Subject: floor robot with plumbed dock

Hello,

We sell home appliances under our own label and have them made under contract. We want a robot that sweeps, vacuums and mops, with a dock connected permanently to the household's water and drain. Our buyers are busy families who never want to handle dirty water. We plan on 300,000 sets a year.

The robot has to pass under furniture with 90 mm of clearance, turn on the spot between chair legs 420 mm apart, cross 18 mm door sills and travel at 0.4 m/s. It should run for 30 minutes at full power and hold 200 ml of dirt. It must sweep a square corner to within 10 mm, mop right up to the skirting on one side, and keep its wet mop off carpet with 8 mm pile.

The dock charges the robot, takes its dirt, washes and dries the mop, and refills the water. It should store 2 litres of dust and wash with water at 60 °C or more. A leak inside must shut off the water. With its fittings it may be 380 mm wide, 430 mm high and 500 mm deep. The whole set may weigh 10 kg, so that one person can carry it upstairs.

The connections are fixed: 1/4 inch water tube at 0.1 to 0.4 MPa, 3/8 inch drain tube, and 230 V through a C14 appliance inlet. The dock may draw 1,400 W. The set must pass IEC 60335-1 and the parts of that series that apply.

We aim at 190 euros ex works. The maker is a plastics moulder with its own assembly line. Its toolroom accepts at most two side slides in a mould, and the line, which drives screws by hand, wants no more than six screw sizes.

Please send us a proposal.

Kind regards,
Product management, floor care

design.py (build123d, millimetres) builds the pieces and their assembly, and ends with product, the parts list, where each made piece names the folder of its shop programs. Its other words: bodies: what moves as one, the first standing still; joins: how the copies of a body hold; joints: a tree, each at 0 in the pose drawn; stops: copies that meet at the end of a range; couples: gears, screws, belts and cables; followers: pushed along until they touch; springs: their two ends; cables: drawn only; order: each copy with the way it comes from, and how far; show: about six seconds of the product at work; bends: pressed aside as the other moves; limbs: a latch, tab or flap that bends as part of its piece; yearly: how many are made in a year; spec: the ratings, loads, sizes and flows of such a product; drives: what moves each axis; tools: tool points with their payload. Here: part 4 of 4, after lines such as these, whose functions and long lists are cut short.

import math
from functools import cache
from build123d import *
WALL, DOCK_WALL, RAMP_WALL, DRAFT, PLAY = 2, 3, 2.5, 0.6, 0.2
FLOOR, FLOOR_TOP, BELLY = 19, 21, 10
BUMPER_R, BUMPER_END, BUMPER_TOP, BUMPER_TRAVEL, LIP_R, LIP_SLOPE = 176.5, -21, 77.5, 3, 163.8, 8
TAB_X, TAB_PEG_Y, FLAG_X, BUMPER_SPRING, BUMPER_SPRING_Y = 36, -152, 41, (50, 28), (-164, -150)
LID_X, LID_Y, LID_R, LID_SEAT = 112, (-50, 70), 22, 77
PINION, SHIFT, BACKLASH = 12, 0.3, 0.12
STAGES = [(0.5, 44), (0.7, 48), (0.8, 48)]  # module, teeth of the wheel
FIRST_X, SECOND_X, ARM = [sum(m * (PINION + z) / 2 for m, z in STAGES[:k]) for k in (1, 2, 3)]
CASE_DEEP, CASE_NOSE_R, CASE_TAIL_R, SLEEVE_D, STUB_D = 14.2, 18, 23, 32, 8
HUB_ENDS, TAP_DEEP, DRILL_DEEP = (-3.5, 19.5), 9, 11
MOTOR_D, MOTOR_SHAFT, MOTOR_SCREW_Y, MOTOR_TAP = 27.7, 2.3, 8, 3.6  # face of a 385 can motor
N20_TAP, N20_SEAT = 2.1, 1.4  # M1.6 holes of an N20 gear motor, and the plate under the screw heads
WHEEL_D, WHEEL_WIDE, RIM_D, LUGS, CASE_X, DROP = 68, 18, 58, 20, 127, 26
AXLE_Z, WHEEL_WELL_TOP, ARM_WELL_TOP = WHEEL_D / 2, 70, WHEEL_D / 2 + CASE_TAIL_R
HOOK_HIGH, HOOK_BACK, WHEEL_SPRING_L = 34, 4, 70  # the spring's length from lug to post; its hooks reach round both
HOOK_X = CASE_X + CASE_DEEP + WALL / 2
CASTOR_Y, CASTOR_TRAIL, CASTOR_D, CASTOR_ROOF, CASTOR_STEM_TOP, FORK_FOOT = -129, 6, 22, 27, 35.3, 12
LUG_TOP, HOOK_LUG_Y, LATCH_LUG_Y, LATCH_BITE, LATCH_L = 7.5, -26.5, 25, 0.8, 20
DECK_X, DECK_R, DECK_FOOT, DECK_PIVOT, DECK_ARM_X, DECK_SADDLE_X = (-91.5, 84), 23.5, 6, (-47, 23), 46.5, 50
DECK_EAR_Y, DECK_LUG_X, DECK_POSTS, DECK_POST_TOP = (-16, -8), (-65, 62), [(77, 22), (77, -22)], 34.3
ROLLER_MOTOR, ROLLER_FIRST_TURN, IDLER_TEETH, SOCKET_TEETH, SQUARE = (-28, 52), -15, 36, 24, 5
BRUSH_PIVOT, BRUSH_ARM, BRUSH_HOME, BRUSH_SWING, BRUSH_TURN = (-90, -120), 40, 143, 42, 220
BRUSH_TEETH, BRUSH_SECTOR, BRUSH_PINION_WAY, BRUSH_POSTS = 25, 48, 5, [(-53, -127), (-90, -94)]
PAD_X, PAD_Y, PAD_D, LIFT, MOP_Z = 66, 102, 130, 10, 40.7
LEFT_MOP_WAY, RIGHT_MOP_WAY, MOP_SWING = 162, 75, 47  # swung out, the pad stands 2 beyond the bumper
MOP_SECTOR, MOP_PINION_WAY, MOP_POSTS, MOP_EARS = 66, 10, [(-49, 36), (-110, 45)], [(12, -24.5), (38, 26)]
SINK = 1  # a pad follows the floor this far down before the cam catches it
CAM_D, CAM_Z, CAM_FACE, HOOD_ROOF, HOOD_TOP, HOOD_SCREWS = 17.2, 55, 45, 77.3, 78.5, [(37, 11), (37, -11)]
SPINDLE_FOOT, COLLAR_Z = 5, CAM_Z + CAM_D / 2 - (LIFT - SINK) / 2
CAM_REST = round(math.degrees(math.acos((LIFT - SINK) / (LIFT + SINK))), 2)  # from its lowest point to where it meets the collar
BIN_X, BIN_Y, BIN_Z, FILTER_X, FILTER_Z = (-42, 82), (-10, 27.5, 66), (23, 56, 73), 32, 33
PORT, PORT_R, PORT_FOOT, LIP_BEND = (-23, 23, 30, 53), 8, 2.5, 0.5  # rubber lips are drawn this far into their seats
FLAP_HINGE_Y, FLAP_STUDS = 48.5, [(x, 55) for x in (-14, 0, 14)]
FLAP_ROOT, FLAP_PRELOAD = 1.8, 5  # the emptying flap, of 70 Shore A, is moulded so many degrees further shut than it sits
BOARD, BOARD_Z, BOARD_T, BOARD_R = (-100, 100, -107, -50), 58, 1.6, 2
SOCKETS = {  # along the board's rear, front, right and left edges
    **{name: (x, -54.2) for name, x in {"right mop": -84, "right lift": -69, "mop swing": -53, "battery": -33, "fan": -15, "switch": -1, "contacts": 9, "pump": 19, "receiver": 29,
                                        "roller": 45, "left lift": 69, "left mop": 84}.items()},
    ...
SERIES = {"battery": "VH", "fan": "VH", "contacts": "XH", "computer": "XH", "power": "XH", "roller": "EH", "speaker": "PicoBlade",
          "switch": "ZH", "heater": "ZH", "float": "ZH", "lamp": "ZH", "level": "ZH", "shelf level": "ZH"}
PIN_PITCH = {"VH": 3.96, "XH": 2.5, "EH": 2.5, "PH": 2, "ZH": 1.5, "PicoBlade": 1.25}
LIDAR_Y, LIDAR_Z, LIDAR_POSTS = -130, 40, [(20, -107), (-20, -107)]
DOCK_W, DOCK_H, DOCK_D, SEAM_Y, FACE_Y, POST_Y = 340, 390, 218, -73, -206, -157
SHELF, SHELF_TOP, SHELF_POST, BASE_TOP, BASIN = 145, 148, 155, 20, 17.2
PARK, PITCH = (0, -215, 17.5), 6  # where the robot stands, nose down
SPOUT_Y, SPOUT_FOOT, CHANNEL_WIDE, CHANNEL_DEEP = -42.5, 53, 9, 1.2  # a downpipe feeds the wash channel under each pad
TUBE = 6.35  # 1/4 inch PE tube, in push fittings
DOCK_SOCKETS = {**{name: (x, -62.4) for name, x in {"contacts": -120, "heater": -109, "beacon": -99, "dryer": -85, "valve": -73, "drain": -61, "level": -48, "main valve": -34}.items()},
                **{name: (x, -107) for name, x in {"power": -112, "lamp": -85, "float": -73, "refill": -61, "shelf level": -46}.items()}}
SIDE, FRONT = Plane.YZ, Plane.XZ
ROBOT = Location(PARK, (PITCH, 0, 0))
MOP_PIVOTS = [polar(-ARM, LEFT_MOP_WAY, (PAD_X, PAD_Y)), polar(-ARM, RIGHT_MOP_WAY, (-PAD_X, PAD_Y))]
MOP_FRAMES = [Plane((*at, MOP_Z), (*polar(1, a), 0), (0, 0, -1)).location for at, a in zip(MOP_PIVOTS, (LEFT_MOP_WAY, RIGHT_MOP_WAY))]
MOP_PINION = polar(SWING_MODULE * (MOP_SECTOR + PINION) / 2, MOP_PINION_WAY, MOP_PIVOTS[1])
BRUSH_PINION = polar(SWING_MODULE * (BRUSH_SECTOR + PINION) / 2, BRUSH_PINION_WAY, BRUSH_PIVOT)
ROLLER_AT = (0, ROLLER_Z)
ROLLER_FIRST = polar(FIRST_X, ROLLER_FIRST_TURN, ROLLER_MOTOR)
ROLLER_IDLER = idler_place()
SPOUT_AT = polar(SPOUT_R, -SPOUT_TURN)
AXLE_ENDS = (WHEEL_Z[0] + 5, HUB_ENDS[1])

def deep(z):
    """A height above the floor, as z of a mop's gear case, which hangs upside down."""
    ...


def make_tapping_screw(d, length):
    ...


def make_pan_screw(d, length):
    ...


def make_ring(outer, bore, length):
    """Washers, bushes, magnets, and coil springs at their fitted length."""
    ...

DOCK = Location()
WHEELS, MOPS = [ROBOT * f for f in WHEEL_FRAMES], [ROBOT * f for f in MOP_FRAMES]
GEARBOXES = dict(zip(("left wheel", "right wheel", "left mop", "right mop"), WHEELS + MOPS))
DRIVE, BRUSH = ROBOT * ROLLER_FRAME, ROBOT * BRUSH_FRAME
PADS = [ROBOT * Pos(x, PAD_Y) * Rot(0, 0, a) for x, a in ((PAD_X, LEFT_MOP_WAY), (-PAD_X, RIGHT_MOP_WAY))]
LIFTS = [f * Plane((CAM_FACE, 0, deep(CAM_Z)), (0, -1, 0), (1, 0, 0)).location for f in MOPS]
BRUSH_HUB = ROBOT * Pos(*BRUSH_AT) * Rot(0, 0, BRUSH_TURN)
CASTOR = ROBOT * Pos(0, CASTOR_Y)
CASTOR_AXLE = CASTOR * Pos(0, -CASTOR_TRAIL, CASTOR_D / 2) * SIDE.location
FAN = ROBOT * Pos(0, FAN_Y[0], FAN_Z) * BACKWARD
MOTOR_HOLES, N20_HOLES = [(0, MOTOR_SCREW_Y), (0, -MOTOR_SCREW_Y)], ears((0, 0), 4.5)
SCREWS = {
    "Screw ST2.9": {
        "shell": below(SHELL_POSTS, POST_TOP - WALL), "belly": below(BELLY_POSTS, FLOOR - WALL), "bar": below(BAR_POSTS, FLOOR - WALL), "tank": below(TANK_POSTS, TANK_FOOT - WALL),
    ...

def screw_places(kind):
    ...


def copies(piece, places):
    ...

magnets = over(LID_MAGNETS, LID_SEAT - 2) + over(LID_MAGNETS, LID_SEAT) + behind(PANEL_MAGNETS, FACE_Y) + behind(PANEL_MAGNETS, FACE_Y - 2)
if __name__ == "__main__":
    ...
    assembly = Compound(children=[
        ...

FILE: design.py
        *copies(make_ring(6, 0, 2), magnets),  # Magnet
        *copies(make_tapping_screw(2.9, 9.5), screw_places("Screw ST2.9")),  # Screw ST2.9
        *copies(make_tapping_screw(2.2, 6.5), screw_places("Screw ST2.2")),  # Screw ST2.2
        *copies(make_pan_screw(2.5, 5), screw_places("Motor screw")),  # Motor screw
        *copies(make_pan_screw(1.6, 3), screw_places("Gear motor screw")),  # Gear motor screw
        *copies(make_pan_screw(3, 8), screw_places("Shaft screw")),  # Shaft screw
    ])


# ---------------------------------------------------------------- the product
WHITE, BLACK, GREY, DARK, IVORY = "#f2f4f7 plastic", "black plastic", "#a9acb6 plastic", "#2a2c30 plastic", "#ece6d6 plastic"
MADE = [
    ("PC-ABS V0", WHITE, "Dock housing, Rear cover, Inner frame, Dock base"),
    ("ABS", WHITE, "Top band, Front panel, Ramp, Top shell, Lid"),
    ("PC-ABS V0", BLACK, "Duct cover, Blower cup, Dust riser, Dust elbow"),
    ("ABS", GREY, "Bumper, Bin lid, Mop disc, Roller drive cap, Roller guard"),
    ("ABS", "#c9ccd4 plastic", "Touch key"),
    ("ABS", BLACK, "Chassis, Pivot bar, Roller deck, Fan duct, Exhaust duct, Roller core"),
    ("ABS", DARK, "Bottom cover, Wheel hub"),
    ("PC", "#0c0d0f plastic", "Sensor window, Beacon window"),
    ("PC", "clear", "Bin"),
    ("PC", "#777b84 plastic", "Lamp lens"),
    ("PP", "#d5d8de plastic", "Wash tray, Strainer, Water tank, Tank lid"),
    ("PP V0", "#d5d8de plastic", "Waste chamber, Waste lid"),
    ("PA6-GF30", DARK, "Wheel arm, Left arm cover, Right arm cover, Roller gear case, Roller gear cover, Brush arm, Brush arm lid, Brush bridge, Mop bridge, "
                       "Mop case, Fixed mop cover, Swing mop cover, Lift hood, Castor fork"),
    ("PBT-GF30 V0", BLACK, "Dryer duct"),
    ("acetal (POM)", "white plastic", "Motor pinion, Second gear, Roller idler, Brush drive gear, Brush shaft gear, Swing pinion, Lift collar, Roller bearing"),
    ("PA6", IVORY, "First gear, Output gear, Roller socket gear, Brush idler, Lift cam, Roller idle cap"),
    ("PA6", BLACK, "Castor wheel"),
    ("TPU", "#3f7fe0 plastic", "Side brush"),
    ("rubber NR", "black rubber", "Tyre"),
    ("rubber EPDM", "black rubber", "Suction bellows, Port sleeve, Fan boot, Inlet flap, Emptying flap, Float seal"),
    ("rubber NBR", "black rubber", "Floor lip"),
    ("silicone", "#3f7fe0 rubber", "Left roller vanes, Right roller vanes"),
    ("foam", "dark grey foam", "Chamber gasket, Fan gasket, Silencer, Battery pad, Blower ring"),
    ("fabric", "#b9bcc4 fabric", "Mop cloth"),
    ("stainless steel 430", "stainless steel", "Wheel axle, Mop spindle"),
    ("mild steel S235", "zinc steel", "Counterweight"),
    ("spring steel", "steel", "Wheel spring, Bumper spring"),
    ("stainless steel 304", "stainless steel", "Mop spring"),
    ("brass C260", "nickel", "Charging contact"),
    ("phosphor bronze", "nickel", "Dock contact"),
    ("FR4", "green", "Main board, Dock board"),
]
pieces = {name: {"folder": name.lower().replace(" ", "_"), "material": material, "finish": finish} for material, finish, names in MADE for name in names.split(", ")}
pieces["Dock contact"]["flexible"] = True


def tapped(d, pitch, sites, depth):
    return [{"male": False, "d": d, "pitch": pitch, "from": [x, y, 0], "to": [x, y, -depth]} for x, y in sites]


for name, ends in (("Wheel axle", zip(AXLE_ENDS, (1, -1))), ("Mop spindle", [(COLLAR_Z + 2.5, -1)])):
    pieces[name]["threads"] = [{"male": False, "d": 3, "pitch": 0.5, "from": [0, 0, end], "to": [0, 0, end + s * TAP_DEEP]} for end, s in ends]
for name, unit, grams, threads in (
        ("Wheel motor", "small brushed DC motor 385, 12 V, 9500 rpm, with magnetic encoder and suppression capacitors", 80, tapped(2.5, 0.45, MOTOR_HOLES, MOTOR_TAP)),
        ("Roller motor", "small brushed DC motor 385, 12 V, 9500 rpm, with suppression capacitors", 75, tapped(2.5, 0.45, MOTOR_HOLES, MOTOR_TAP)),
        ("Mop motor", "brushless DC motor 2826, 14.4 V, 12000 rpm, 8 W, with driver and Hall encoder", 52, tapped(2.5, 0.45, MOTOR_HOLES, MOTOR_TAP)),
        ("Brush motor", "N20 gear motor, carbon brushes, 12 V, 200 rpm", 8.5, tapped(1.6, 0.35, N20_HOLES, N20_TAP)),
        ("Lift motor", "N20 gear motor, 12 V, 30 rpm, with Hall encoder", 11, tapped(1.6, 0.35, N20_HOLES, N20_TAP)),
        ("Gear motor", "N20 gear motor, 12 V, 60 rpm, with Hall encoder", 10.5, tapped(1.6, 0.35, N20_HOLES, N20_TAP))):
    pieces[name] = {"bought": unit, "material": "steel", "finish": "zinc steel", "grams": grams, "threads": threads}
    pieces[name + " shaft"] = {"bought": unit, "material": "steel", "finish": "steel", "grams": 0.5}
LIDAR, SUCTION = "time-of-flight lidar module 5 V, 6 rev/s, with brushless motor and encoder", "brushless suction fan motor 14.4 V 60 W, 15 kPa, with driver and Hall encoder"
pieces |= {name: {"bought": unit, "material": material, "finish": finish, "grams": grams} for name, unit, material, finish, grams in (
    ("Lidar base", LIDAR, "PC", BLACK, 24), ("Lidar head", LIDAR, "PC", BLACK, 18),
    ("Suction fan", SUCTION, "PBT", DARK, 115), ("Fan impeller", SUCTION, "aluminium", "aluminium", 8),
    ("Battery", "lithium-ion pack 4S2P 18650, 14.4 V 5.2 Ah, with protection, thermistor and keyed socket", "PVC", "#2f6fc0 plastic", 410),
    ("Obstacle module", "structured-light camera module 5 V", "PC", "#3a3d42 plastic", 16),
    ("Computer module", "Linux computer module 5 V 3 W: four Cortex-A55 with NPU, 1 GB RAM, 8 GB eMMC, sockets for camera, lidar, microphone and UART", "FR4", "green", 18),
    ("Main switch", "slide switch 30 V 0.5 A", "PA6", "red plastic", 1.5), ("Slip clutch", "miniature slip clutch 0.1 N m, 3 mm D bore and shaft", "acetal", IVORY, 3),
    ("Optical switch", "slotted optical switch 3.3 V", "PC", BLACK, 1), ("Drop switch", "deep-slot optical switch 3.3 V", "PC", BLACK, 1.5),
    ("Edge sensor", "time-of-flight edge sensor 3.3 V", "PC", BLACK, 3),
    ("Cliff sensor", "infrared cliff sensor 3.3 V", "PC", BLACK, 2), ("Carpet sensor", "ultrasonic carpet sensor 300 kHz 3.3 V", "aluminium", "aluminium", 3),
    ("Dock receiver", "infrared receiver 38 kHz 3.3 V", "PC", BLACK, 1), ("Key module", "touch key module with microphone 3.3 V", "FR4", "green", 5),
    ("Speaker", "splash-proof Mylar loudspeaker 28 mm, 8 ohm, 1 W", "steel", "zinc steel", 6), ("Filter", "pleated E11 filter cassette 68 x 40 x 9", "PP", "white", 9),
    ("Bristle tuft", "nylon bristle tuft 2 x 29", "PA6", "#3a3a36 plastic", 0.1), ("Hook-and-loop ring", "self-adhesive hook-and-loop ring 122 x 90", "fabric", "white", 2),
    ("Fill valve", "check valve, ABS body with 6 mm socket and lead-in cone", "ABS", GREY, 1), ("Water pump", "diaphragm pump 12 V 2 W, 60 ml/min", "PP", IVORY, 22),
    ("Bush", "sintered bronze bush 10 x 14 x 5", "sintered bronze", "bronze", 2.5), ("Washer", "large washer ISO 7093 M3", "steel", "zinc steel", 0.3),
    ("Blower", "vacuum motor 230 V 650 W with thermal cut-out and earth tab", "steel", "zinc steel", 780), ("Dust bag", "nonwoven dust bag 2.5 l with collar", "fabric", "white", 30),
    ("Dryer", "radial fan 20 V 3 W with PTC heater 230 V 100 W, thermostat and thermal fuse", "PBT", BLACK, 95),
    ("Water heater", "flow heater 230 V 1300 W with thermistor, thermostat and thermal fuse, 1/4 inch push fittings", "stainless steel 304", "stainless steel", 190),
    ("Inlet valve", "two-coil solenoid water valve 20 V 2 x 4 W, with regulator and check valve, 1/4 inch push fittings", "PP", IVORY, 130),
    ("Level sensor", "capacitive water level sensor 3.3 V, potted", "ABS", BLACK, 2),
    ("Drain pump", "diaphragm drain pump 20 V 12 W, 1.5 l/min, 1/4 inch push fittings", "PP", DARK, 130), ("Float switch", "reed float switch, M8 stem", "PP", WHITE, 10),
    ("Power module", "drip-proof enclosed power supply 230 V to 20 V, 2.5 A, with fuse and three solid-state mains outputs", "PC", BLACK, 190),
    ("Beacon module", "infrared beacon module 5 V", "FR4", "green", 8), ("Status lamp", "LED 5 mm, white, with leads", "PC", "clear", 0.4),
    ("Refill nozzle", "sprung refill nozzle, 4 mm barb", "acetal", GREY, 4), ("Mains inlet", "snap-in appliance inlet IEC 60320 C14, 250 V 10 A", "PA6", BLACK, 9),
    ("Main valve", "splash-proof solenoid water valve 20 V 4 W, closed without current, with foot and 1/4 inch push fittings", "PP", IVORY, 85), ("Drain fitting", "snap-in bulkhead union, 1/4 to 3/8 inch push fittings", "acetal", GREY, 7))}
pieces["Float switch"]["threads"] = [{"male": True, "d": 8, "pitch": 1.25, "from": [0, 0, 12], "to": [0, 0, 0]}]
pieces["Bristle tuft"]["flexible"] = True
# The three sizes of machine screw are bought with a locking patch
pieces |= {name: {"bought": size} for name, size in (
    ("Screw ST2.9", "TAPPING 2.9x9.5"), ("Screw ST2.2", "TAPPING 2.2x6.5"), ("Motor screw", "ISO7045 M2.5x5"), ("Gear motor screw", "ISO7045 M1.6x3"),
    ("Shaft screw", "ISO7045 M3x8"), ("Gear pin", "ISO2338 2x16"), ("Castor axle", "ISO2338 3x22"), ("Magnet", "MAGNET 6x2"), ("Mop magnet", "MAGNET 8x3"), ("Float nut", "ISO4032 M8"))}


def each(names, *numbers):
    """Copies by piece and number: each("Tyre, Wheel hub", 2)."""
    return [f"{name}-{k}" for name in names.split(", ") for k in numbers or (1,)]


def screws(*groups):
    rows = [(group, f"{kind}-{k + 1}") for kind, sets in SCREWS.items() for k, group in enumerate(g for g, places in sets.items() for _ in places)]
    return [name for group, name in rows if group in groups]


def point(frame, *at):
    return [round(v, 3) for v in (frame * Pos(*at or (0, 0, 0))).position]


def along(frame, x=0, y=0, z=1):
    return [round(v, 6) for v in (frame * Pos(x, y, z)).position - frame.position]


def put(names, towards=None, travel=90):
    step = {"put": each(names) if isinstance(names, str) and names[0] != "@" else [names] if isinstance(names, str) else names}
    return step | {"from": towards, "travel": travel} if towards else step


def fasten(group):
    first = next(sets[group][0] for sets in SCREWS.values() if group in sets)
    return put(screws(group), along(first), 90)


def unit(name, steps, towards=None, travel=90):
    """A group that is built aside and then put in."""
    return [{"group": name, "steps": steps}, put("@" + name, towards, travel)]


def hinge(name, on, frame, at=(0, 0, 0), **more):
    return {"name": name, "type": "hinge", "on": on, "moves": name, "at": point(frame, *at), "axis": along(frame)} | more


def slide(name, on, frame, towards, span, **more):
    return {"name": name, "type": "slide", "on": on, "moves": name, "at": point(frame), "axis": towards, "range": span} | more


def mesh(follower, driver, ratio, wheel, other):
    return {"follows": follower, "drive": driver, "ratio": ratio, "between": [wheel, other]}


def drive(joint, motor, k, rated, peak, speed, moving=None):
    return {"joint": joint, "by": [f"{motor}-{k}", f"{moving or motor + ' shaft'}-{k}"], "rated": rated, "peak": peak, "speed": speed}


UP, DOWN, AHEAD, ASTERN = along(ROBOT), along(ROBOT, z=-1), along(ROBOT, 0, -1, 0), along(ROBOT, 0, 1, 0)
OUT, IN = [0, -1, 0], [0, 1, 0]
CAM_TOP = 180 - CAM_REST
RAISED = {"left lift": CAM_TOP, "right lift": CAM_TOP}
TRAVEL = 450
ON_FLOOR = {"travel.slide": TRAVEL, "travel.turn": -PITCH}
bodies, joints, couples, followers, joins, springs, stops, drives = {"dock": []}, [], [], [], [], [], [], []

bodies["robot"] = (
    each("Chassis, Top shell, Bottom cover, Pivot bar, Main switch, Computer module, Exhaust duct, Touch key, Key module, Brush bridge, Mop bridge, Port sleeve, Fan gasket, Fan duct, Fan boot, Suction fan, Silencer, Water tank, "
         "Tank lid, Fill valve, Water pump, Battery, Battery pad, Main board, Lidar base, Obstacle module, Edge sensor, Carpet sensor, Speaker, Dock receiver")
    + each("Charging contact, Gear motor, Bumper spring, Wheel spring, Optical switch, Drop switch, Counterweight, Magnet", 1, 2) + each("Cliff sensor", 1, 2, 3, 4)
    + screws("shell", "belly", "bar", "computer", "tank", "bridges", "lidar", "fan", "mop ears", "board", "eye", "sensors", "pump", "contacts", "brush swing", "mop swing"))
# The robot drives out on its wheels, down the ramp and anywhere on the floor
joints.append({"name": "travel", "type": "turn-slide", "on": "dock", "moves": "robot", "at": point(CASTOR_AXLE), "axis": [0, -1, -0.007], "about": [1, 0, 0],
               "range": {"slide": [0, TRAVEL], "turn": [-PITCH, 0]}, "lifts_off": True, "comes_out": True, "after": RAISED})


def gearbox(k, name, kind, carrier, case, cover, output):
    """Bodies, joints and meshes of one three-stage reduction gear, and the steps that build it."""
    frame, rotor, first, second = GEARBOXES[name], name + " rotor", name + " first gear", name + " second gear"
    motor, shaft, (pins, bushes) = f"{kind} motor-{2 - k % 2}", f"{kind} motor shaft-{2 - k % 2}", [each(n, 2 * k - 1, 2 * k) for n in ("Gear pin", "Bush")]
    pinion, gear_1, gear_2, gear_3 = each("Motor pinion, First gear, Second gear, Output gear", k)
    bodies[carrier] = bodies.get(carrier, []) + [case, cover, motor] + pins + bushes + screws(name, name + " motor")
    bodies.update({rotor: [shaft, pinion], first: [gear_1], second: [gear_2], name: [gear_3] + output})
    joints.extend(hinge(body, carrier, frame, (x, 0, 6)) for body, x in ((name, ARM), (second, SECOND_X), (first, FIRST_X), (rotor, 0)))
    ratios = [-count / PINION for _, count in STAGES]
    couples.extend([mesh(second, name, ratios[2], gear_2, gear_3), mesh(first, second, ratios[1], gear_1, gear_2), mesh(rotor, first, ratios[0], pinion, gear_1)])
    joins.extend([[pinion, shaft, "press"], [bushes[0], case, "press"], [bushes[1], cover, "press"]] + [[pin, case, "press"] for pin in pins])
    inward, outward = along(frame), along(frame, z=-1)
    return [put([case]), put(bushes[:1], inward), put([motor, shaft], outward), fasten(name + " motor"), put(pins + [pinion], inward), put([gear_1, gear_3], inward), put([gear_2], inward),
            *unit(name + " cover", [put([cover]), put(bushes[1:], outward)], inward), fasten(name)]


wheel_steps, mop_steps, lift_steps, pad_steps = [], [], [], []
for k, side in ((1, "left"), (2, "right")):
    wheel, arm, frame, cover = f"{side} wheel", f"{side} arm", WHEELS[k - 1], f"{side.title()} arm cover-1"
    axle, hub, tyre, washer = each("Wheel axle, Wheel hub, Tyre, Washer", k)
    joints.append(hinge(arm, "robot", frame, (0, 0, 6), axis=[-1, 0, 0], range=[0, DROP], lifted=True, after=ON_FLOOR))
    steps = gearbox(k, wheel, "Wheel", arm, f"Wheel arm-{k}", cover, [axle, hub, tyre, washer] + screws(f"{side} axle", f"{side} hub"))
    steps += [*unit(wheel + " tyre", [put([hub]), put([tyre], along(frame, z=-1)), put([axle], along(frame)), fasten(f"{side} hub")], along(frame, z=-1)), put([washer], along(frame)), fasten(f"{side} axle")]
    wheel_steps += unit(wheel + " module", steps, DOWN)
    joins += [[axle, hub, "press"], [tyre, hub, "press"]]  # the hexagon drives
    stops += [{"joint": arm, "at": at, "between": [cover, "Chassis-1"]} for at in (0, DROP)]
    x = HOOK_X * (3 - 2 * k)
    springs.append({"copy": f"Wheel spring-{k}", "from": [arm, point(ROBOT, x, HOOK_BACK - ARM, AXLE_Z + HOOK_HIGH)], "to": ["robot", point(ROBOT, x, HOOK_BACK - ARM + WHEEL_SPRING_L, AXLE_Z + HOOK_HIGH)]})
    x = BUMPER_SPRING[0] * (3 - 2 * k)
    springs.append({"copy": f"Bumper spring-{k}", "from": ["bumper", point(ROBOT, x, BUMPER_SPRING_Y[0], BUMPER_SPRING[1])], "to": ["robot", point(ROBOT, x, BUMPER_SPRING_Y[1], BUMPER_SPRING[1])]})
    drives.append(drive(wheel, "Wheel motor", k, 0.38, 1.0, 800))

    mop, lift, pad, carrier = f"{side} mop", f"{side} lift", f"{side} pad", ("robot", "mop arm")[k - 1]
    case, hood, cam, spindle, collar, spring, plate, magnet, hooks, cloth = each("Mop case, Lift hood, Lift cam, Mop spindle, Lift collar, Mop spring, Mop disc, Mop magnet, Hook-and-loop ring, Mop cloth", k)
    motor, shaft = each("Lift motor, Lift motor shaft", k)
    if k == 2:
        joints.append(hinge("mop arm", "robot", ROBOT, (*MOP_PIVOTS[1], 33), range=[0, MOP_SWING], after=ON_FLOOR))
    mop_steps += unit(mop + " gearbox", gearbox(k + 2, mop, "Mop", carrier, case, ("Fixed mop cover-1", "Swing mop cover-1")[k - 1], []), UP)
    bodies[carrier] += [hood, motor, spring] + screws(f"{side} hood")
    bodies |= {lift: [shaft, cam], pad: [spindle, collar, plate, magnet, hooks, cloth] + screws(f"{side} collar")}
    joints += [hinge(lift, carrier, LIFTS[k - 1], range=[-CAM_REST, CAM_TOP]), slide(pad, mop, PADS[k - 1] * Pos(0, 0, 33), UP, [-SINK, LIFT])]
    followers.append({"joint": pad, "between": [collar, cam], "toward": -1})
    joins += [[cam, shaft, "press"], [magnet, plate, "glue"], [magnet, spindle, "magnet"], [hooks, plate, "glue"]]
    joins.append([cloth, hooks, "sew"])
    springs.append({"copy": spring, "from": [pad, point(PADS[k - 1], 0, 0, COLLAR_Z + WALL)], "to": [carrier, point(PADS[k - 1], 0, 0, HOOD_ROOF)]})
    drives += [drive(mop, "Mop motor", k, 0.25, 0.6, 1200), drive(lift, "Lift motor", k, 0.09, 0.25, 150)]
    lift_steps += [*unit(lift + " motor", [put([motor, shaft]), put([cam], along(LIFTS[k - 1]))], UP), *unit(pad + " spindle", [put([spindle]), put([collar], UP), fasten(f"{side} collar")], UP),
                   put([spring], UP), put([hood], UP), fasten(f"{side} hood")]
    pad_steps += unit(pad + " disc", [put([plate]), put([magnet, hooks], DOWN), put([cloth], DOWN)], DOWN)

DECK_FLOAT = round(math.degrees(math.asin((FLOOR - DECK_PIVOT[1]) / math.hypot(DECK_EAR_Y[1] - DECK_PIVOT[0], BELLY + 2 * WALL - DECK_PIVOT[1]))
                                - math.atan2(BELLY + 2 * WALL - DECK_PIVOT[1], DECK_EAR_Y[1] - DECK_PIVOT[0])), 2)
bodies |= {
    "bumper": each("Bumper, Sensor window"), "lid": each("Lid") + each("Magnet", 3, 4), "bin": each("Bin, Bin lid, Filter, Inlet flap, Emptying flap"),
    "castor": each("Castor fork, Castor axle") + each("Washer", 3) + screws("castor"), "castor wheel": each("Castor wheel"),
    "deck": each("Roller deck, Roller guard, Floor lip, Suction bellows, Roller gear case, Roller gear cover, Roller motor, Roller bearing") + each("Gear pin", 9, 10) + each("Bush", 9)
    + screws("roller cover", "roller case", "roller motor"),
    "roller": each("Roller socket gear, Roller core, Left roller vanes, Right roller vanes, Roller drive cap, Roller idle cap"),
    "roller idler": each("Roller idler"), "roller first gear": each("First gear", 5), "roller rotor": each("Roller motor shaft") + each("Motor pinion", 5),
    "brush arm": each("Brush arm, Brush arm lid, Brush motor") + screws("brush lid", "brush motor"),
    "side brush": each("Brush shaft gear, Side brush") + each("Bristle tuft", 1, 2) + screws("brush"),
    "brush idler": each("Brush idler"), "brush rotor": each("Brush motor shaft, Brush drive gear"),
    "brush pinion": each("Gear motor shaft, Slip clutch, Swing pinion", 1), "mop pinion": each("Gear motor shaft, Slip clutch, Swing pinion", 2),
    "lidar": each("Lidar head"), "fan": each("Fan impeller"), "front panel": each("Front panel, Lamp lens") + each("Magnet", 9, 10, 11, 12),
}
joints += [
    slide("bumper", "robot", ROBOT * Pos(0, TAB_PEG_Y, FLOOR_TOP), ASTERN, [0, BUMPER_TRAVEL]),
    slide("lid", "robot", ROBOT * Pos(0, 0, LID_SEAT), UP, [0, 70], comes_out=True, lifts_off=True, after=ON_FLOOR),  # two pairs of magnets hold it
    slide("bin", "robot", ROBOT * Pos(20, 45, 50), UP, [0, 60], comes_out=True, lifts_off=True, after=ON_FLOOR | {"lid": 70}),
    slide("front panel", "dock", Pos(0, FACE_Y, 245), OUT, [0, 40], loose=True),  # on a peg, a blade and four pairs of magnets
    hinge("castor", "robot", CASTOR, (0, 0, 30), after=ON_FLOOR), hinge("castor wheel", "castor", CASTOR_AXLE),
    hinge("deck", "robot", ROBOT * SIDE.location, (*DECK_PIVOT, 0), range=[0, DECK_FLOAT], holds_by="load"),
    *[hinge(name, "deck", DRIVE, (*at, 6)) for name, at in (("roller", ROLLER_AT), ("roller idler", ROLLER_IDLER), ("roller first gear", ROLLER_FIRST), ("roller rotor", ROLLER_MOTOR))],
    hinge("brush arm", "robot", BRUSH, (0, 0, 26), range=[0, BRUSH_SWING]),
    *[hinge(name, "brush arm", BRUSH, (x, 0, 26)) for name, x in (("side brush", BRUSH_ARM), ("brush idler", BRUSH_ARM / 2), ("brush rotor", 0))],
    hinge("brush pinion", "robot", ROBOT, (*BRUSH_PINION, 30)), hinge("mop pinion", "robot", ROBOT, (*MOP_PINION, 30)),
    hinge("lidar", "robot", ROBOT, (0, LIDAR_Y, LIDAR_Z + 3)), hinge("fan", "robot", FAN, (0, 0, 17)),
]
couples += [
    mesh("roller idler", "roller", -SOCKET_TEETH / IDLER_TEETH, "Roller idler-1", "Roller socket gear-1"),
    mesh("roller first gear", "roller idler", -IDLER_TEETH / PINION, "First gear-5", "Roller idler-1"),
    mesh("roller rotor", "roller first gear", -STAGES[0][1] / PINION, "Motor pinion-5", "First gear-5"),
    mesh("brush idler", "side brush", -1, "Brush idler-1", "Brush shaft gear-1"), mesh("brush rotor", "brush idler", -1, "Brush drive gear-1", "Brush idler-1"),
    mesh("brush pinion", "brush arm", -BRUSH_SECTOR / PINION, "Swing pinion-1", "Brush arm-1"),
    mesh("mop pinion", "mop arm", -MOP_SECTOR / PINION, "Swing pinion-2", "Swing mop cover-1"),
]
stops += [{"joint": "bumper", "at": at, "between": ["Bumper-1", "Bottom cover-1"]} for at in (0, BUMPER_TRAVEL)]
stops += [{"joint": "deck", "at": at, "between": ["Roller deck-1", other]} for at, other in ((0, "Bottom cover-1"), (DECK_FLOAT, "Chassis-1"))]
drives += [
    drive("roller", "Roller motor", 1, 0.05, 0.17, 6600), drive("side brush", "Brush motor", 1, 0.02, 0.07, 1200),
    drive("brush arm", "Gear motor", 1, 0.16, 0.36, 75), drive("mop arm", "Gear motor", 2, 0.22, 0.5, 55),  # their peaks are where the clutches slip
    drive("lidar", "Lidar base", 1, 0.002, 0.005, 2160, "Lidar head"), drive("fan", "Suction fan", 1, 0.008, 0.015, 330000, "Fan impeller"),
]
for kind, pairs in {
    "press": "Dust bag/Dust elbow, Castor axle/Castor fork, Suction bellows/Roller deck, Left roller vanes/Roller core, Right roller vanes/Roller core, "
             "Roller idle cap/Roller core, Brush drive gear/Brush motor shaft, Port sleeve/Chassis, Fan boot/Fan duct, "
             "Suction fan/Fan boot, Silencer/Exhaust duct",
    "glue": "Dust riser/Dock base, Dust riser/Dust elbow, Level sensor/Dock base, Floor lip/Roller guard, Main switch/Top shell, Exhaust duct/Fan duct, "
            "Dust elbow/Dock housing, Chamber gasket/Dock housing, Beacon window/Inner frame, Beacon module/Beacon window, Touch key/Top shell, "
            "Key module/Touch key, Sensor window/Bumper, Roller drive cap/Roller core, Inlet flap/Bin, "
            "Fan gasket/Fan duct, Battery pad/Bottom cover, Speaker/Chassis, Blower ring/Dock housing, "
            "Lamp lens/Front panel, Status lamp/Dock housing, Fill valve/Top shell, Dock receiver/Top shell, Carpet sensor/Chassis",
    "weld": "Duct cover/Dock base, Waste lid/Waste chamber, Tank lid/Water tank",
    "snap": "Roller guard/Roller deck, Bin lid/Bin, Mains inlet/Rear cover, Drain fitting/Rear cover, Emptying flap/Bin",
    "rests": "Wash tray/Dock base, Strainer/Wash tray, Ramp/Dock base",
}.items():
    joins += [[*each(pair.replace("/", ", ")), kind] for pair in pairs.split(", ")]
for names, holder in ((each("Magnet", 1, 2), "Top shell"), (each("Magnet", 3, 4), "Lid"), (each("Magnet", 5, 6, 7, 8), "Dock housing"), (each("Magnet", 9, 10, 11, 12), "Front panel"),
                      (each("Bristle tuft", 1, 2), "Side brush"), (each("Cliff sensor", 1, 2, 3, 4), "Chassis"), (each("Counterweight", 1, 2), "Bottom cover")):
    joins += [[name, holder + "-1", "glue"] for name in names]
for names, holder in ((each("Gear pin", 9, 10) + each("Bush", 9), "Roller gear case"), (each("Motor pinion", 5), "Roller motor shaft")):
    joins += [[name, holder + "-1", "press"] for name in names]
joins += [[*each(pair, k), "press"] for pair in ("Slip clutch, Gear motor shaft", "Swing pinion, Slip clutch") for k in (1, 2)] + [["Blower ring-2", "Blower cup-1", "glue"], ["Level sensor-2", "Inner frame-1", "glue"]]

LEFT, RIGHT, TOP, BOTTOM = [1, 0, 0], [-1, 0, 0], [0, 0, 1], [0, 0, -1]
deck_steps = [
    put("Roller deck"), *unit("roller case", [put("Roller gear case"), put(each("Bush", 9) + each("Gear pin", 9, 10), LEFT)], LEFT), fasten("roller case"),
    put("Roller motor, Roller motor shaft", RIGHT, 130), fasten("roller motor"), put(each("Motor pinion", 5) + each("Roller socket gear"), LEFT), put(each("First gear", 5), LEFT),
    put("Roller idler", LEFT), put("Roller gear cover", LEFT), fasten("roller cover"), put("Suction bellows", UP)]
roller_steps = [put("Roller core"), put("Left roller vanes", LEFT), put("Right roller vanes", RIGHT), put("Roller drive cap", LEFT), put("Roller idle cap", RIGHT), put("Roller bearing", RIGHT)]
brush_steps = [
    put("Brush arm"), put("Brush shaft gear", UP), put("Brush idler", UP),
    *unit("brush lid", [put("Brush arm lid"), put("Brush motor, Brush motor shaft", UP), fasten("brush motor"), put("Brush drive gear", DOWN)], UP), fasten("brush lid")]
bridge_steps = [step for k, name in ((1, "brush"), (2, "mop")) for step in unit(name + " bridge", [
    put(name.title() + " bridge"), put(each("Gear motor, Gear motor shaft", k), UP), fasten(name + " swing"), put(each("Slip clutch", k), DOWN), put(each("Swing pinion", k), DOWN)], UP)]

robot_steps = [
    put("Chassis"), *wheel_steps, *unit("roller deck", deck_steps, DOWN), put("Pivot bar", DOWN), fasten("bar"),
    *unit("castor fork", [put("Castor fork"), *unit("castor roll", [put("Castor wheel"), put("Castor axle", LEFT)], DOWN)], DOWN), put(each("Washer", 3), UP), fasten("castor"),
    put(each("Wheel spring", 1, 2), UP), *unit("brush gearbox", brush_steps, UP), *mop_steps, fasten("mop ears"), *bridge_steps, fasten("bridges"), *lift_steps,
    put(each("Charging contact", 1, 2), UP), fasten("contacts"),
    *unit("suction unit", [put("Fan duct"), put("Fan gasket", AHEAD), *unit("fan in its boot", [put("Suction fan, Fan impeller"), put("Fan boot", AHEAD)], ASTERN),
                           *unit("exhaust", [put("Exhaust duct"), put("Silencer", AHEAD)], ASTERN)], UP), fasten("fan"),
    *unit("tank", [put("Water tank"), put("Tank lid", UP)], UP), fasten("tank"),
    put(each("Water pump, Port sleeve, Speaker, Edge sensor, Carpet sensor, Computer module") + each("Optical switch, Drop switch", 1, 2) + each("Cliff sensor", 1, 2, 3, 4), UP),
    fasten("pump"), fasten("computer"), fasten("sensors"), put("Lidar base, Lidar head", UP), fasten("lidar"), put("Main board", UP), fasten("board"),
    *unit("shell", [put("Top shell"), put(each("Magnet", 1, 2), UP), put("Touch key", DOWN), put("Key module, Obstacle module, Main switch", DOWN), fasten("eye"), put("Fill valve, Dock receiver", ASTERN)], UP),
    fasten("shell"), *unit("front bumper", [put("Bumper"), put("Sensor window", ASTERN, 170), put(each("Bumper spring", 1, 2), ASTERN, 170)], AHEAD, 180), put("Battery", DOWN),
    *unit("belly", [put("Bottom cover"), put(each("Battery pad") + each("Counterweight", 1, 2), UP)], DOWN), fasten("belly"),
    {"group": "roller brush", "steps": roller_steps}, {"put": ["@roller brush"], "path": [[-4.6, 0, 0], along(ROBOT, z=-60)]},
    {"group": "guard", "steps": [put("Roller guard"), put("Floor lip", DOWN)]},
    {"put": ["@guard"], "turn": {"at": point(ROBOT, 0, -24.4, LUG_TOP), "axis": [1, 0, 0], "angle": -20}, "path": [along(ROBOT, 0, -2.6, 0), along(ROBOT, z=-60)]},
    *unit("brush", [put("Side brush"), put(each("Bristle tuft", 1), along(BRUSH_HUB, 1, 0, 0)), put(each("Bristle tuft", 2), along(BRUSH_HUB, 0, 1, 0))], DOWN), fasten("brush"), *pad_steps,
    *unit("dust bin", [put("Bin"), put("Inlet flap, Filter", UP), put("Emptying flap", DOWN), put("Bin lid", UP)], UP), *unit("top lid", [put("Lid"), put(each("Magnet", 3, 4), DOWN)], UP)]
housing_steps = [
    put("Dock housing"), put(each("Magnet", 5, 6, 7, 8) + each("Chamber gasket, Status lamp"), OUT), put("Blower ring, Dust elbow", IN, 140), put("Blower", IN),
    *unit("blower mount", [put("Blower cup"), put(each("Blower ring", 2), OUT)], IN), fasten("blower"), put("Top band", OUT), put(screws("band"), IN, 220)]
order = [
    put("Inner frame"), put("Dryer duct", TOP, 130), put("Dryer", TOP), fasten("dryer"), put("Power module, Drain pump, Water heater, Inlet valve", TOP), fasten("units"),
    put(each("Refill nozzle") + each("Dock contact", 1, 2) + each("Level sensor", 2), TOP), put("Dock board", TOP), fasten("shelf"),
    *unit("waste", [put("Waste chamber"), *unit("waste top", [put("Waste lid"), *unit("float", [put("Float switch"), put("Float seal", TOP)], BOTTOM), put("Float nut", TOP)], TOP)], TOP), fasten("waste"),
    *unit("beacon", [put("Beacon window"), put("Beacon module", IN)], BOTTOM, 140), *unit("housing", housing_steps, OUT, 240), fasten("ledge"),
    *unit("base", [put("Dock base"), put("Duct cover", BOTTOM), put("Dust riser, Level sensor", TOP)], BOTTOM, 300), put(screws("base"), BOTTOM, 150),
    *unit("back", [put("Rear cover"), put("Mains inlet, Drain fitting, Main valve", IN), fasten("main valve")], IN), fasten("rear"), put("Dust bag", OUT, 130),
    *unit("panel", [put("Front panel"), put(each("Lamp lens") + each("Magnet", 9, 10, 11, 12), IN)], OUT),
    *[{"put": each(name), "path": [[0, 0, lift], [0, -220, 0]]} for name, lift in (("Wash tray", 12), ("Strainer", 30), ("Ramp", 30))],
    {"group": "floor robot", "steps": robot_steps},
    {"put": ["@floor robot"], "turn": {"at": [0, -50, 110], "axis": [1, 0, 0], "angle": -3.5}, "from": OUT, "travel": TRAVEL},
]

# Supply rails
#   230 V, 6.1 A: C14 inlet, power module with its fuse; its solid-state outputs feed blower (2.8 A), water heater (5.7 A) and dryer (0.4 A); neither blower nor dryer runs while the heater does
#   20 V, 2.5 A: power module, dock board; MOSFETs switch the three valve coils, drain pump, dryer fan and the charging contacts (1.2 A)
#   14.4 V, 9 A at work and 13.5 A for the moment of a stall: battery, 10 A fuse, main switch's MOSFET, main board; the controller holds the 12 V motors to their voltage by PWM
#   16.8 V, 1.2 A: charging contacts, BQ24650 charger, battery; it needs no controller, so a flat pack charges too
#   5 V, 2 A and 3.3 V, 0.8 A: converter and regulator on each board; computer module with lidar and obstacle module, speaker and beacon; controllers, encoders and sensors
# Drivers and inputs; each has the socket and the harness of its name
#   left and right wheel (1.9 A), roller (2.4 A), left and right lift, mop swing and brush swing (0.5 A): a DRV8871 each; all but the roller have an encoder on the same plug
#   brush, pump: low-side MOSFET; left and right mop, fan: own brushless driver, with PWM and tacho; roller and brush have a shunt, by which a jam is found
#   cliff, bump, drop, carpet, receiver: controller inputs; edge and key: I2C; computer module: UART
#   Robot and dock talk by radio: the robot asks for emptying, washing, refilling and drying
#   The touch key, a dropped wheel or a cliff stops all drives; the robot has no brakes
# Leads to parts in the top shell are long enough to be plugged while it lies beside the chassis; the blower is plugged from the dock's open back
ROBOT_HARNESS = {  # socket: diameter, the body that it ends on, and its corners from the socket on
    "left wheel": (2, "left arm", [(80, -46, 65), (77.7, -52, 42), (85.7, -52, 42)]),
    "left drop": (1.5, "robot", [(135.2, -71.5, 66), (137.2, -71.5, 66)]),
    "left cliff": (1.5, "robot", [(103, -75, 70), (158, -18, 60), (158, -18, 31)]),
    "front left cliff": (1.5, "robot", [(49, -111, 69), (64, -141, 34), (64, -141, 31)]),
    "left bump": (1.5, "robot", [(32, -115, 68), (41, -131.5, 34), (41, -131.5, 32)]),
    "left mop": (2, "robot", [(129, -35, 74), (131, 55, 74.5), (130.7, 81, 70.7)]),
    "left lift": (2, "robot", [(81, -21, 72), (103.7, 89.8, 67), (103.7, 89.8, 60)]),
    "right wheel": (2, "right arm", [(-80, -47, 65), (-77.7, -52, 42), (-85.7, -52, 42)]),
    "right drop": (1.5, "robot", [(-135.2, -71.5, 66), (-137.2, -71.5, 66)]),
    "right cliff": (1.5, "robot", [(-103, -75, 70), (-158, -18, 59), (-158, -18, 31)]),
    "front right cliff": (1.5, "robot", [(-56, -112, 69), (-64, -141, 35), (-64, -141, 31)]),
    "right bump": (1.5, "robot", [(-41, -131.5, 60), (-41, -131.5, 32)]),
    "right mop": (2, "mop arm", [(-85, -33, 72), (-92, 12, 72), (-86, 29, 71), (-83.7, 36.3, 70.5)]),
    "right lift": (2, "mop arm", [(-63, 20, 70), (-63, 50, 70), (-76.3, 63.8, 69), (-76.3, 63.8, 61)]),
    "roller": (2, "deck", [(34, -24, 59), (36.2, -19.3, 49.7), (42.2, -19.3, 49.7)]),
    "brush": (1.5, "brush arm", [(-86, -120, 65), (-86, -120, 56)]),
    "mop swing": (2, "robot", [(-50.5, 36, 71), (-50.5, 44.6, 69.6)]),
    "brush swing": (2, "robot", [(-53, -106, 75), (-52.1, -117.9, 69.6), (-60.1, -117.9, 69.6)]),
    "pump": (1.6, "robot", [(10, -42, 63), (-50, -20, 62), (-68, 12, 62), (-44, 116, 53), (-30, 141, 34.5), (-39, 141, 34.5)]),
    "receiver": (1.5, "robot", [(88, -24, 72), (88, 72, 70), (44, 78, 70), (38, 122, 70), (22, 152, 70), (0, 157, 68), (0, 164, 68)]),
    "computer": (2, "robot", [(27, -124, 66), (58, -124, 52), (58, -114, 44), (58, -114, 33)]),
    "switch": (1.5, "robot", [(0, -40, 72), (0, -34, 72)]),
    "key": (1.5, "robot", [(44, -111, 75), (41, -120, 77), (30, -120, 77)]),
    "edge": (1.5, "robot", [(-105, -91, 69), (-119, -86, 56), (-122, -86, 56)]),
    "carpet": (1.5, "robot", [(60, -114, 66), (80, -104, 42), (82, -88, 36), (82, -88, 23.5)]),
    "speaker": (1.5, "robot", [(102, -102, 69), (104, -106, 37), (104, -106, 26)]),
}
DOCK_HARNESS = {  # socket: diameter and corners
    "power": (2.4, [(-112, -122.1, 171), (-112, -131, 171)]),
    "lamp": (1.5, [(-9, -136, 160), (-5, -156, 159), (0, -198, 153), (0, -200, 153)]),
    "float": (1.5, [(-44, -90, 179), (32, -86, 179), (40, -110, 250), (90, -165, 262), (90, -165, 252)]),
    "refill": (1.6, [(0, -84, 175), (92, -46, 222), (94, -24, 224), (101, -24, 224)]),
    "main valve": (1.6, [(4, -58, 184), (92, -44, 205), (95.5, -9, 207), (116, -9, 240), (116, 0, 240)]),
    "shelf level": (1.5, [(-14, -98, 163), (70, -70, 164), (70, -70, 156)]),
    "level": (1.5, [(-50, -22, 171), (-50, -22, 36), (-44, -43.5, 32), (-34, -43.5, 32), (-34, -43.5, 25.2)]),
    "heater": (1.5, [(14, -82, 191), (112, -90, 205), (112, -84, 205)]),
    "beacon": (1.5, [(-8, -60, 171), (-8, -60, 130), (-8, -71.6, 130)]),
    "dryer": (1.6, [(14, -33, 169), (24, -20, 178), (32, -20, 178)]),
    "valve": (1.6, [(4, -42, 169), (90, -37, 188), (93, -24, 192), (101, -24, 192)]),
    "drain": (2, [(88, -104, 234), (88, -104, 223)]),
}
RED, SHEATH, HOSE = "red plastic", "black rubber", "#dfe6ea plastic"
SPOUT = tuple((MOP_FRAMES[1] * Pos(*SPOUT_AT)).position)[:2]
ROBOT_RUNS = [
    (1.6, RED, [(7.8, -54.2, 59.6), (7.8, -54.2, 70), (-20, -42, 64), (-66, 8, 58), (-56, 70, 56), (-40, 100, 48), (-35, 122, 24), (-20, 140, 22.6), (22, 142, 22.6), (22, 149, 25.3), (22, 155, 25.3)]),  # charging contact, plus
    (1.6, SHEATH, [(10.2, -54.2, 59.6), (10.2, -54.2, 70), (-20, -40, 62), (-66, 8, 55), (-56, 70, 53), (-41, 100, 45), (-35, 124, 24), (-22, 140, 24.5), (-22, 155, 25.3)]),  # charging contact, minus
    (3, HOSE, [(-40, 156, 62), (-40, 150, 62), (-36, 140, 72), (44, 138, 77.6), (44, 138, 66.5)]),  # fill valve to tank
    (3, HOSE, [(58, 146, 66.5), (58, 146, 77.5), (-15, 146, 74), (-65, 137, 73), (-65, 137, 49)]),  # tank to pump
    (3, HOSE, [(58, 146, 61), (58, 146, 25)]),  # the same hose, on down to the tank's floor
    (3, HOSE, [(82, 135, 66.5), (82, 135, 77), (102, 129, 77), (102, 129, 21)]),  # overflow and vent
    (3, HOSE, [(-65, 145, 49), (-65, 145, 66), (-30, 130, 77), (20, 130, 77), (33, 118, 66), (33, 118, 21)]),  # pump to left pad
]
SWING_HOSE = [(-65, 145, 49), (-65, 145, 60), (-44, 122, 62), (-44, 78, 66), (-64, 57, 73.2), (-88, 52, 73.2), (*SPOUT, 72), (*SPOUT, deep(CASE_DEEP))]
ROBOT_PAIRS = [
    (3, [(-33, -58.2, 62), (-33, -43, 62), (-4.5, -46, 38), (-4.5, -58, 38)]),  # battery
    (3, [(-15, -58.2, 62), (-15, -48, 62), (-50, -18, 52), (-62, 30, 64), (-61, 64, 64), (-42, 88, 73), (-31, 112, 76), (-19.2, 113, 69.2), (-12, 115, 62)]),  # suction fan
    (2, [(22, -130, 42.5), (34, -130, 42.5), (66, -123, 43), (66, -123, 33)]),  # lidar to computer module
    (2, [(10, -157, 62), (10, -150, 62), (72, -124, 60), (72, -123, 33)]),  # obstacle module to computer module
    (1.5, [(30, -126, 77), (41, -126, 77), (76, -114, 66), (76, -114, 33)]),  # microphone to computer module
]
DOCK_RUNS = [
    (TUBE, HOSE, [(128, -8, 240), (128, -29.5, 240), (128, -29.5, 187)]),  # water supply to valve
    (TUBE, HOSE, [(128, -18.5, 187), (128, -18.5, 199), (146, -36, 214), (146, -110, 200), (112, -108, 169), (112, -86, 169)]),  # valve to heater
    (TUBE, HOSE, [(112, -55.5, 277), (112, -55.5, 300), (PAD_X, SPOUT_Y, 300), (PAD_X, SPOUT_Y, 136)]),  # heater to the left downpipe
    (TUBE, HOSE, [(112, -68.5, 277), (112, -68.5, 302), (40, -58, 302), (36, -52, 182), (-PAD_X, SPOUT_Y, 180), (-PAD_X, SPOUT_Y, 136)]),  # heater to the right downpipe
    (5, HOSE, [(0, -61, 20.5), (0, -61, 47), (40, -43, 47), (52, -44, 80), (54, -51, 135), (54, -51, 170), (63, -111, 272), (62, -137, 268), (62, -137, 250)]),  # strainer to waste chamber
    (TUBE, HOSE, [(118, -137, 250), (118, -137, 275), (70, -114, 280), (26, -113.5, 171), (63, -113.5, 171)]),  # waste chamber to drain pump
    (TUBE, HOSE, [(118, -137, 240), (118, -137, 152)]),  # the same tube, on down to the chamber's floor
    (TUBE, HOSE, [(63, -94.5, 171), (37, -94.5, 171), (52, -80, 335), (128, -44, 320), (128, -8, 320)]),  # drain pump to outlet
    (3, HOSE, [(108, -38, 177), (108, -38, 190), (86, -54, 196), (-40, -52, 190), (-40, -44, 175), (-40, -44, 163)]),  # valve to refill nozzle
    (4.5, SHEATH, [(-100, -20, 168), (-100, -30, 168), (-76, -52, 184), (-8, -84, 176), (-8, -140, 166), (-25, -140, 166)]),  # inlet to power module: live, neutral, earth
    (4, SHEATH, [(-25, -150, 166), (-4, -150, 166), (-4, -88, 174), (-72, -50, 184), (-72, -50, 207)]),  # mains to blower
    (2.4, "#7fb83a plastic", [(-94, -20, 168), (-94, -34, 168), (-72, -45, 184), (-72, -45, 207)]),  # earth from the inlet to the blower's case
    (4, SHEATH, [(-25, -162, 166), (19, -162, 166), (53, -105, 235), (112, -100, 235), (112, -84, 235)]),  # mains to heater, with earth
    (3, SHEATH, [(-25, -174, 166), (18, -174, 166), (58, -40, 172), (58, -32, 172)]),  # mains to dryer
    (1.6, RED, [(-121.2, -62.4, 156.6), (-121.2, -62.4, 171), (0, -43, 173), (22, -27, 159.6), (22, -27, 155.6)]),  # charging contact, plus
    (1.6, SHEATH, [(-118.8, -62.4, 156.6), (-118.8, -62.4, 171), (-22, -27, 182.6), (-22, -27, 155.6)]),  # charging contact, minus
]


def cable(d, finish, frame, corners, body, end_body=None, aside=0, row=(1, 0, 0)):
    """A cable or hose through its corners, each rounded at 3.3 diameters; aside makes it one of a pair of leads that share this way."""
    corners = [Vector(c) for c in corners]
    legs = [(b - a).normalized() for a, b in zip(corners, corners[1:])]
    shift = Vector(row) * aside * d
    stations = [(corners[0] + shift, legs[0])]
    for corner, before, after in zip(corners[1:], legs, legs[1:]):
        setback = 3.3 * d * math.tan(math.radians(before.get_angle(after) / 2))
        entry, shift = corner + shift, shift - (before + after) * shift.dot(after) / (1 + before.dot(after))
        if setback > 0.3:
            stations += [(entry - before * setback, before), (corner + shift + after * setback, after)]
    stations.append((corners[-1] + shift, legs[-1]))
    carriers = [body] * (len(stations) - 3) + [end_body or body] * 3
    return {"d": round(2 * abs(aside) * d, 2) or d, "finish": finish, "through": [[on, point(frame, *at), along(frame, *leg)] for on, (at, leg) in zip(carriers, stations)]}


def plugged(name, socket, board_z, rise, row=(1, 0, 0)):
    """A harness leaves pins 1 and 2 of its socket straight up."""
    pitch, ways = PIN_PITCH[SERIES.get(name, "PH")], WAYS.get(name.split()[-1], 2)
    x, y = (centre - way * pitch * (ways - 2) / 2 for centre, way in zip(socket, row))
    return [(x, y, board_z + BOARD_T), (x, y, board_z + rise)]


WAYS = {"wheel": 6, "lift": 6, "swing": 6, "mop": 5, "power": 5, "edge": 4, "key": 4, "computer": 4, "cliff": 3, "bump": 3, "drop": 3, "carpet": 3, "receiver": 3, "beacon": 3, "level": 3}
PAIR = ((RED, -0.3), (SHEATH, 0.3))  # feed and return; signal wires run with them
cables = []
for name, (d, end, corners) in ROBOT_HARNESS.items():
    row = (0, 1, 0) if abs(SOCKETS[name][0]) > 90 else (1, 0, 0)
    cables += [cable(d, finish, ROBOT, plugged(name, SOCKETS[name], BOARD_Z, 15, row) + corners, "robot", end, aside, row) for finish, aside in PAIR]
cables += [cable(d, finish, DOCK, plugged(name, DOCK_SOCKETS[name], SHELF_POST, 16) + corners, "dock", None, aside) for name, (d, corners) in DOCK_HARNESS.items() for finish, aside in PAIR]
cables += [cable(d, finish, ROBOT, corners, "robot", None, -aside) for d, corners in ROBOT_PAIRS for finish, aside in PAIR]
cables += [cable(d, finish, ROBOT, corners, "robot") for d, finish, corners in ROBOT_RUNS] + [cable(3, HOSE, ROBOT, SWING_HOSE, "robot", "mop arm")]
cables += [cable(d, finish, DOCK, corners, "dock") for d, finish, corners in DOCK_RUNS]


def rolled(mm, pads=0, **more):
    """The robot has come so far out of the dock; its wheels roll with it."""
    turn = mm / (math.pi * WHEEL_D) * 360
    return {"travel.slide": mm, "left wheel": turn, "right wheel": -turn, "castor wheel": turn * WHEEL_D / CASTOR_D, "lidar": 3 * mm} | more


product = {
    "name": "Robot vacuum and mop with plumbed service dock",
    "yearly": 300000,
    "pieces": pieces, "bodies": bodies, "joins": joins, "joints": joints, "couples": couples, "followers": followers, "stops": stops, "springs": springs,
    "drives": drives, "cables": cables, "order": order,
    "limbs": [{"name": "emptying flap", "of": "Emptying flap-1", "box": [[PORT[0], PORT[2], BIN_Z[0] - 4], [PORT[1], FLAP_HINGE_Y, BIN_Z[0] + WALL]],
               "at": point(ROBOT, 0, FLAP_HINGE_Y, BIN_Z[0] - FLAP_ROOT / 2), "axis": [1, 0, 0], "range": [0, 70]}],
    "bends": [["Suction bellows-1", "Bin-1"], ["Port sleeve-1", "Dock base-1"], ["Bristle tuft-1", "Ramp-1"], ["Bristle tuft-2", "Ramp-1"]],
    "tools": [{"on": "Bin-1", "at": point(ROBOT, 20, 45, 40), "payload_kg": 0.2}],
    "show": [
        {"move": {"left mop": 360, "right mop": -360}, "seconds": 1},
        {"move": RAISED, "seconds": 0.6},
        {"move": rolled(220), "seconds": 1.1, "steady": True},
        {"move": rolled(TRAVEL) | ON_FLOOR, "seconds": 1.1, "steady": True},
        {"move": {"left lift": 0, "right lift": 0, "mop arm": MOP_SWING, "brush arm": BRUSH_SWING}, "seconds": 0.9},
        {"move": {"left mop": 1440, "right mop": -1440, "side brush": 1080, "roller": 2160, "fan": 3600, "lidar": 2800}, "seconds": 2, "steady": True},
    ],
    "spec": {"size": [None, None, DOCK_H], "grams": 9000, "volts": 230, "watts": 1400, "hot": {"Water heater-1": 75, "Dryer-1": 45}},  # the mass is an estimate: robot 3.8 kg, dock 5.2 kg
}
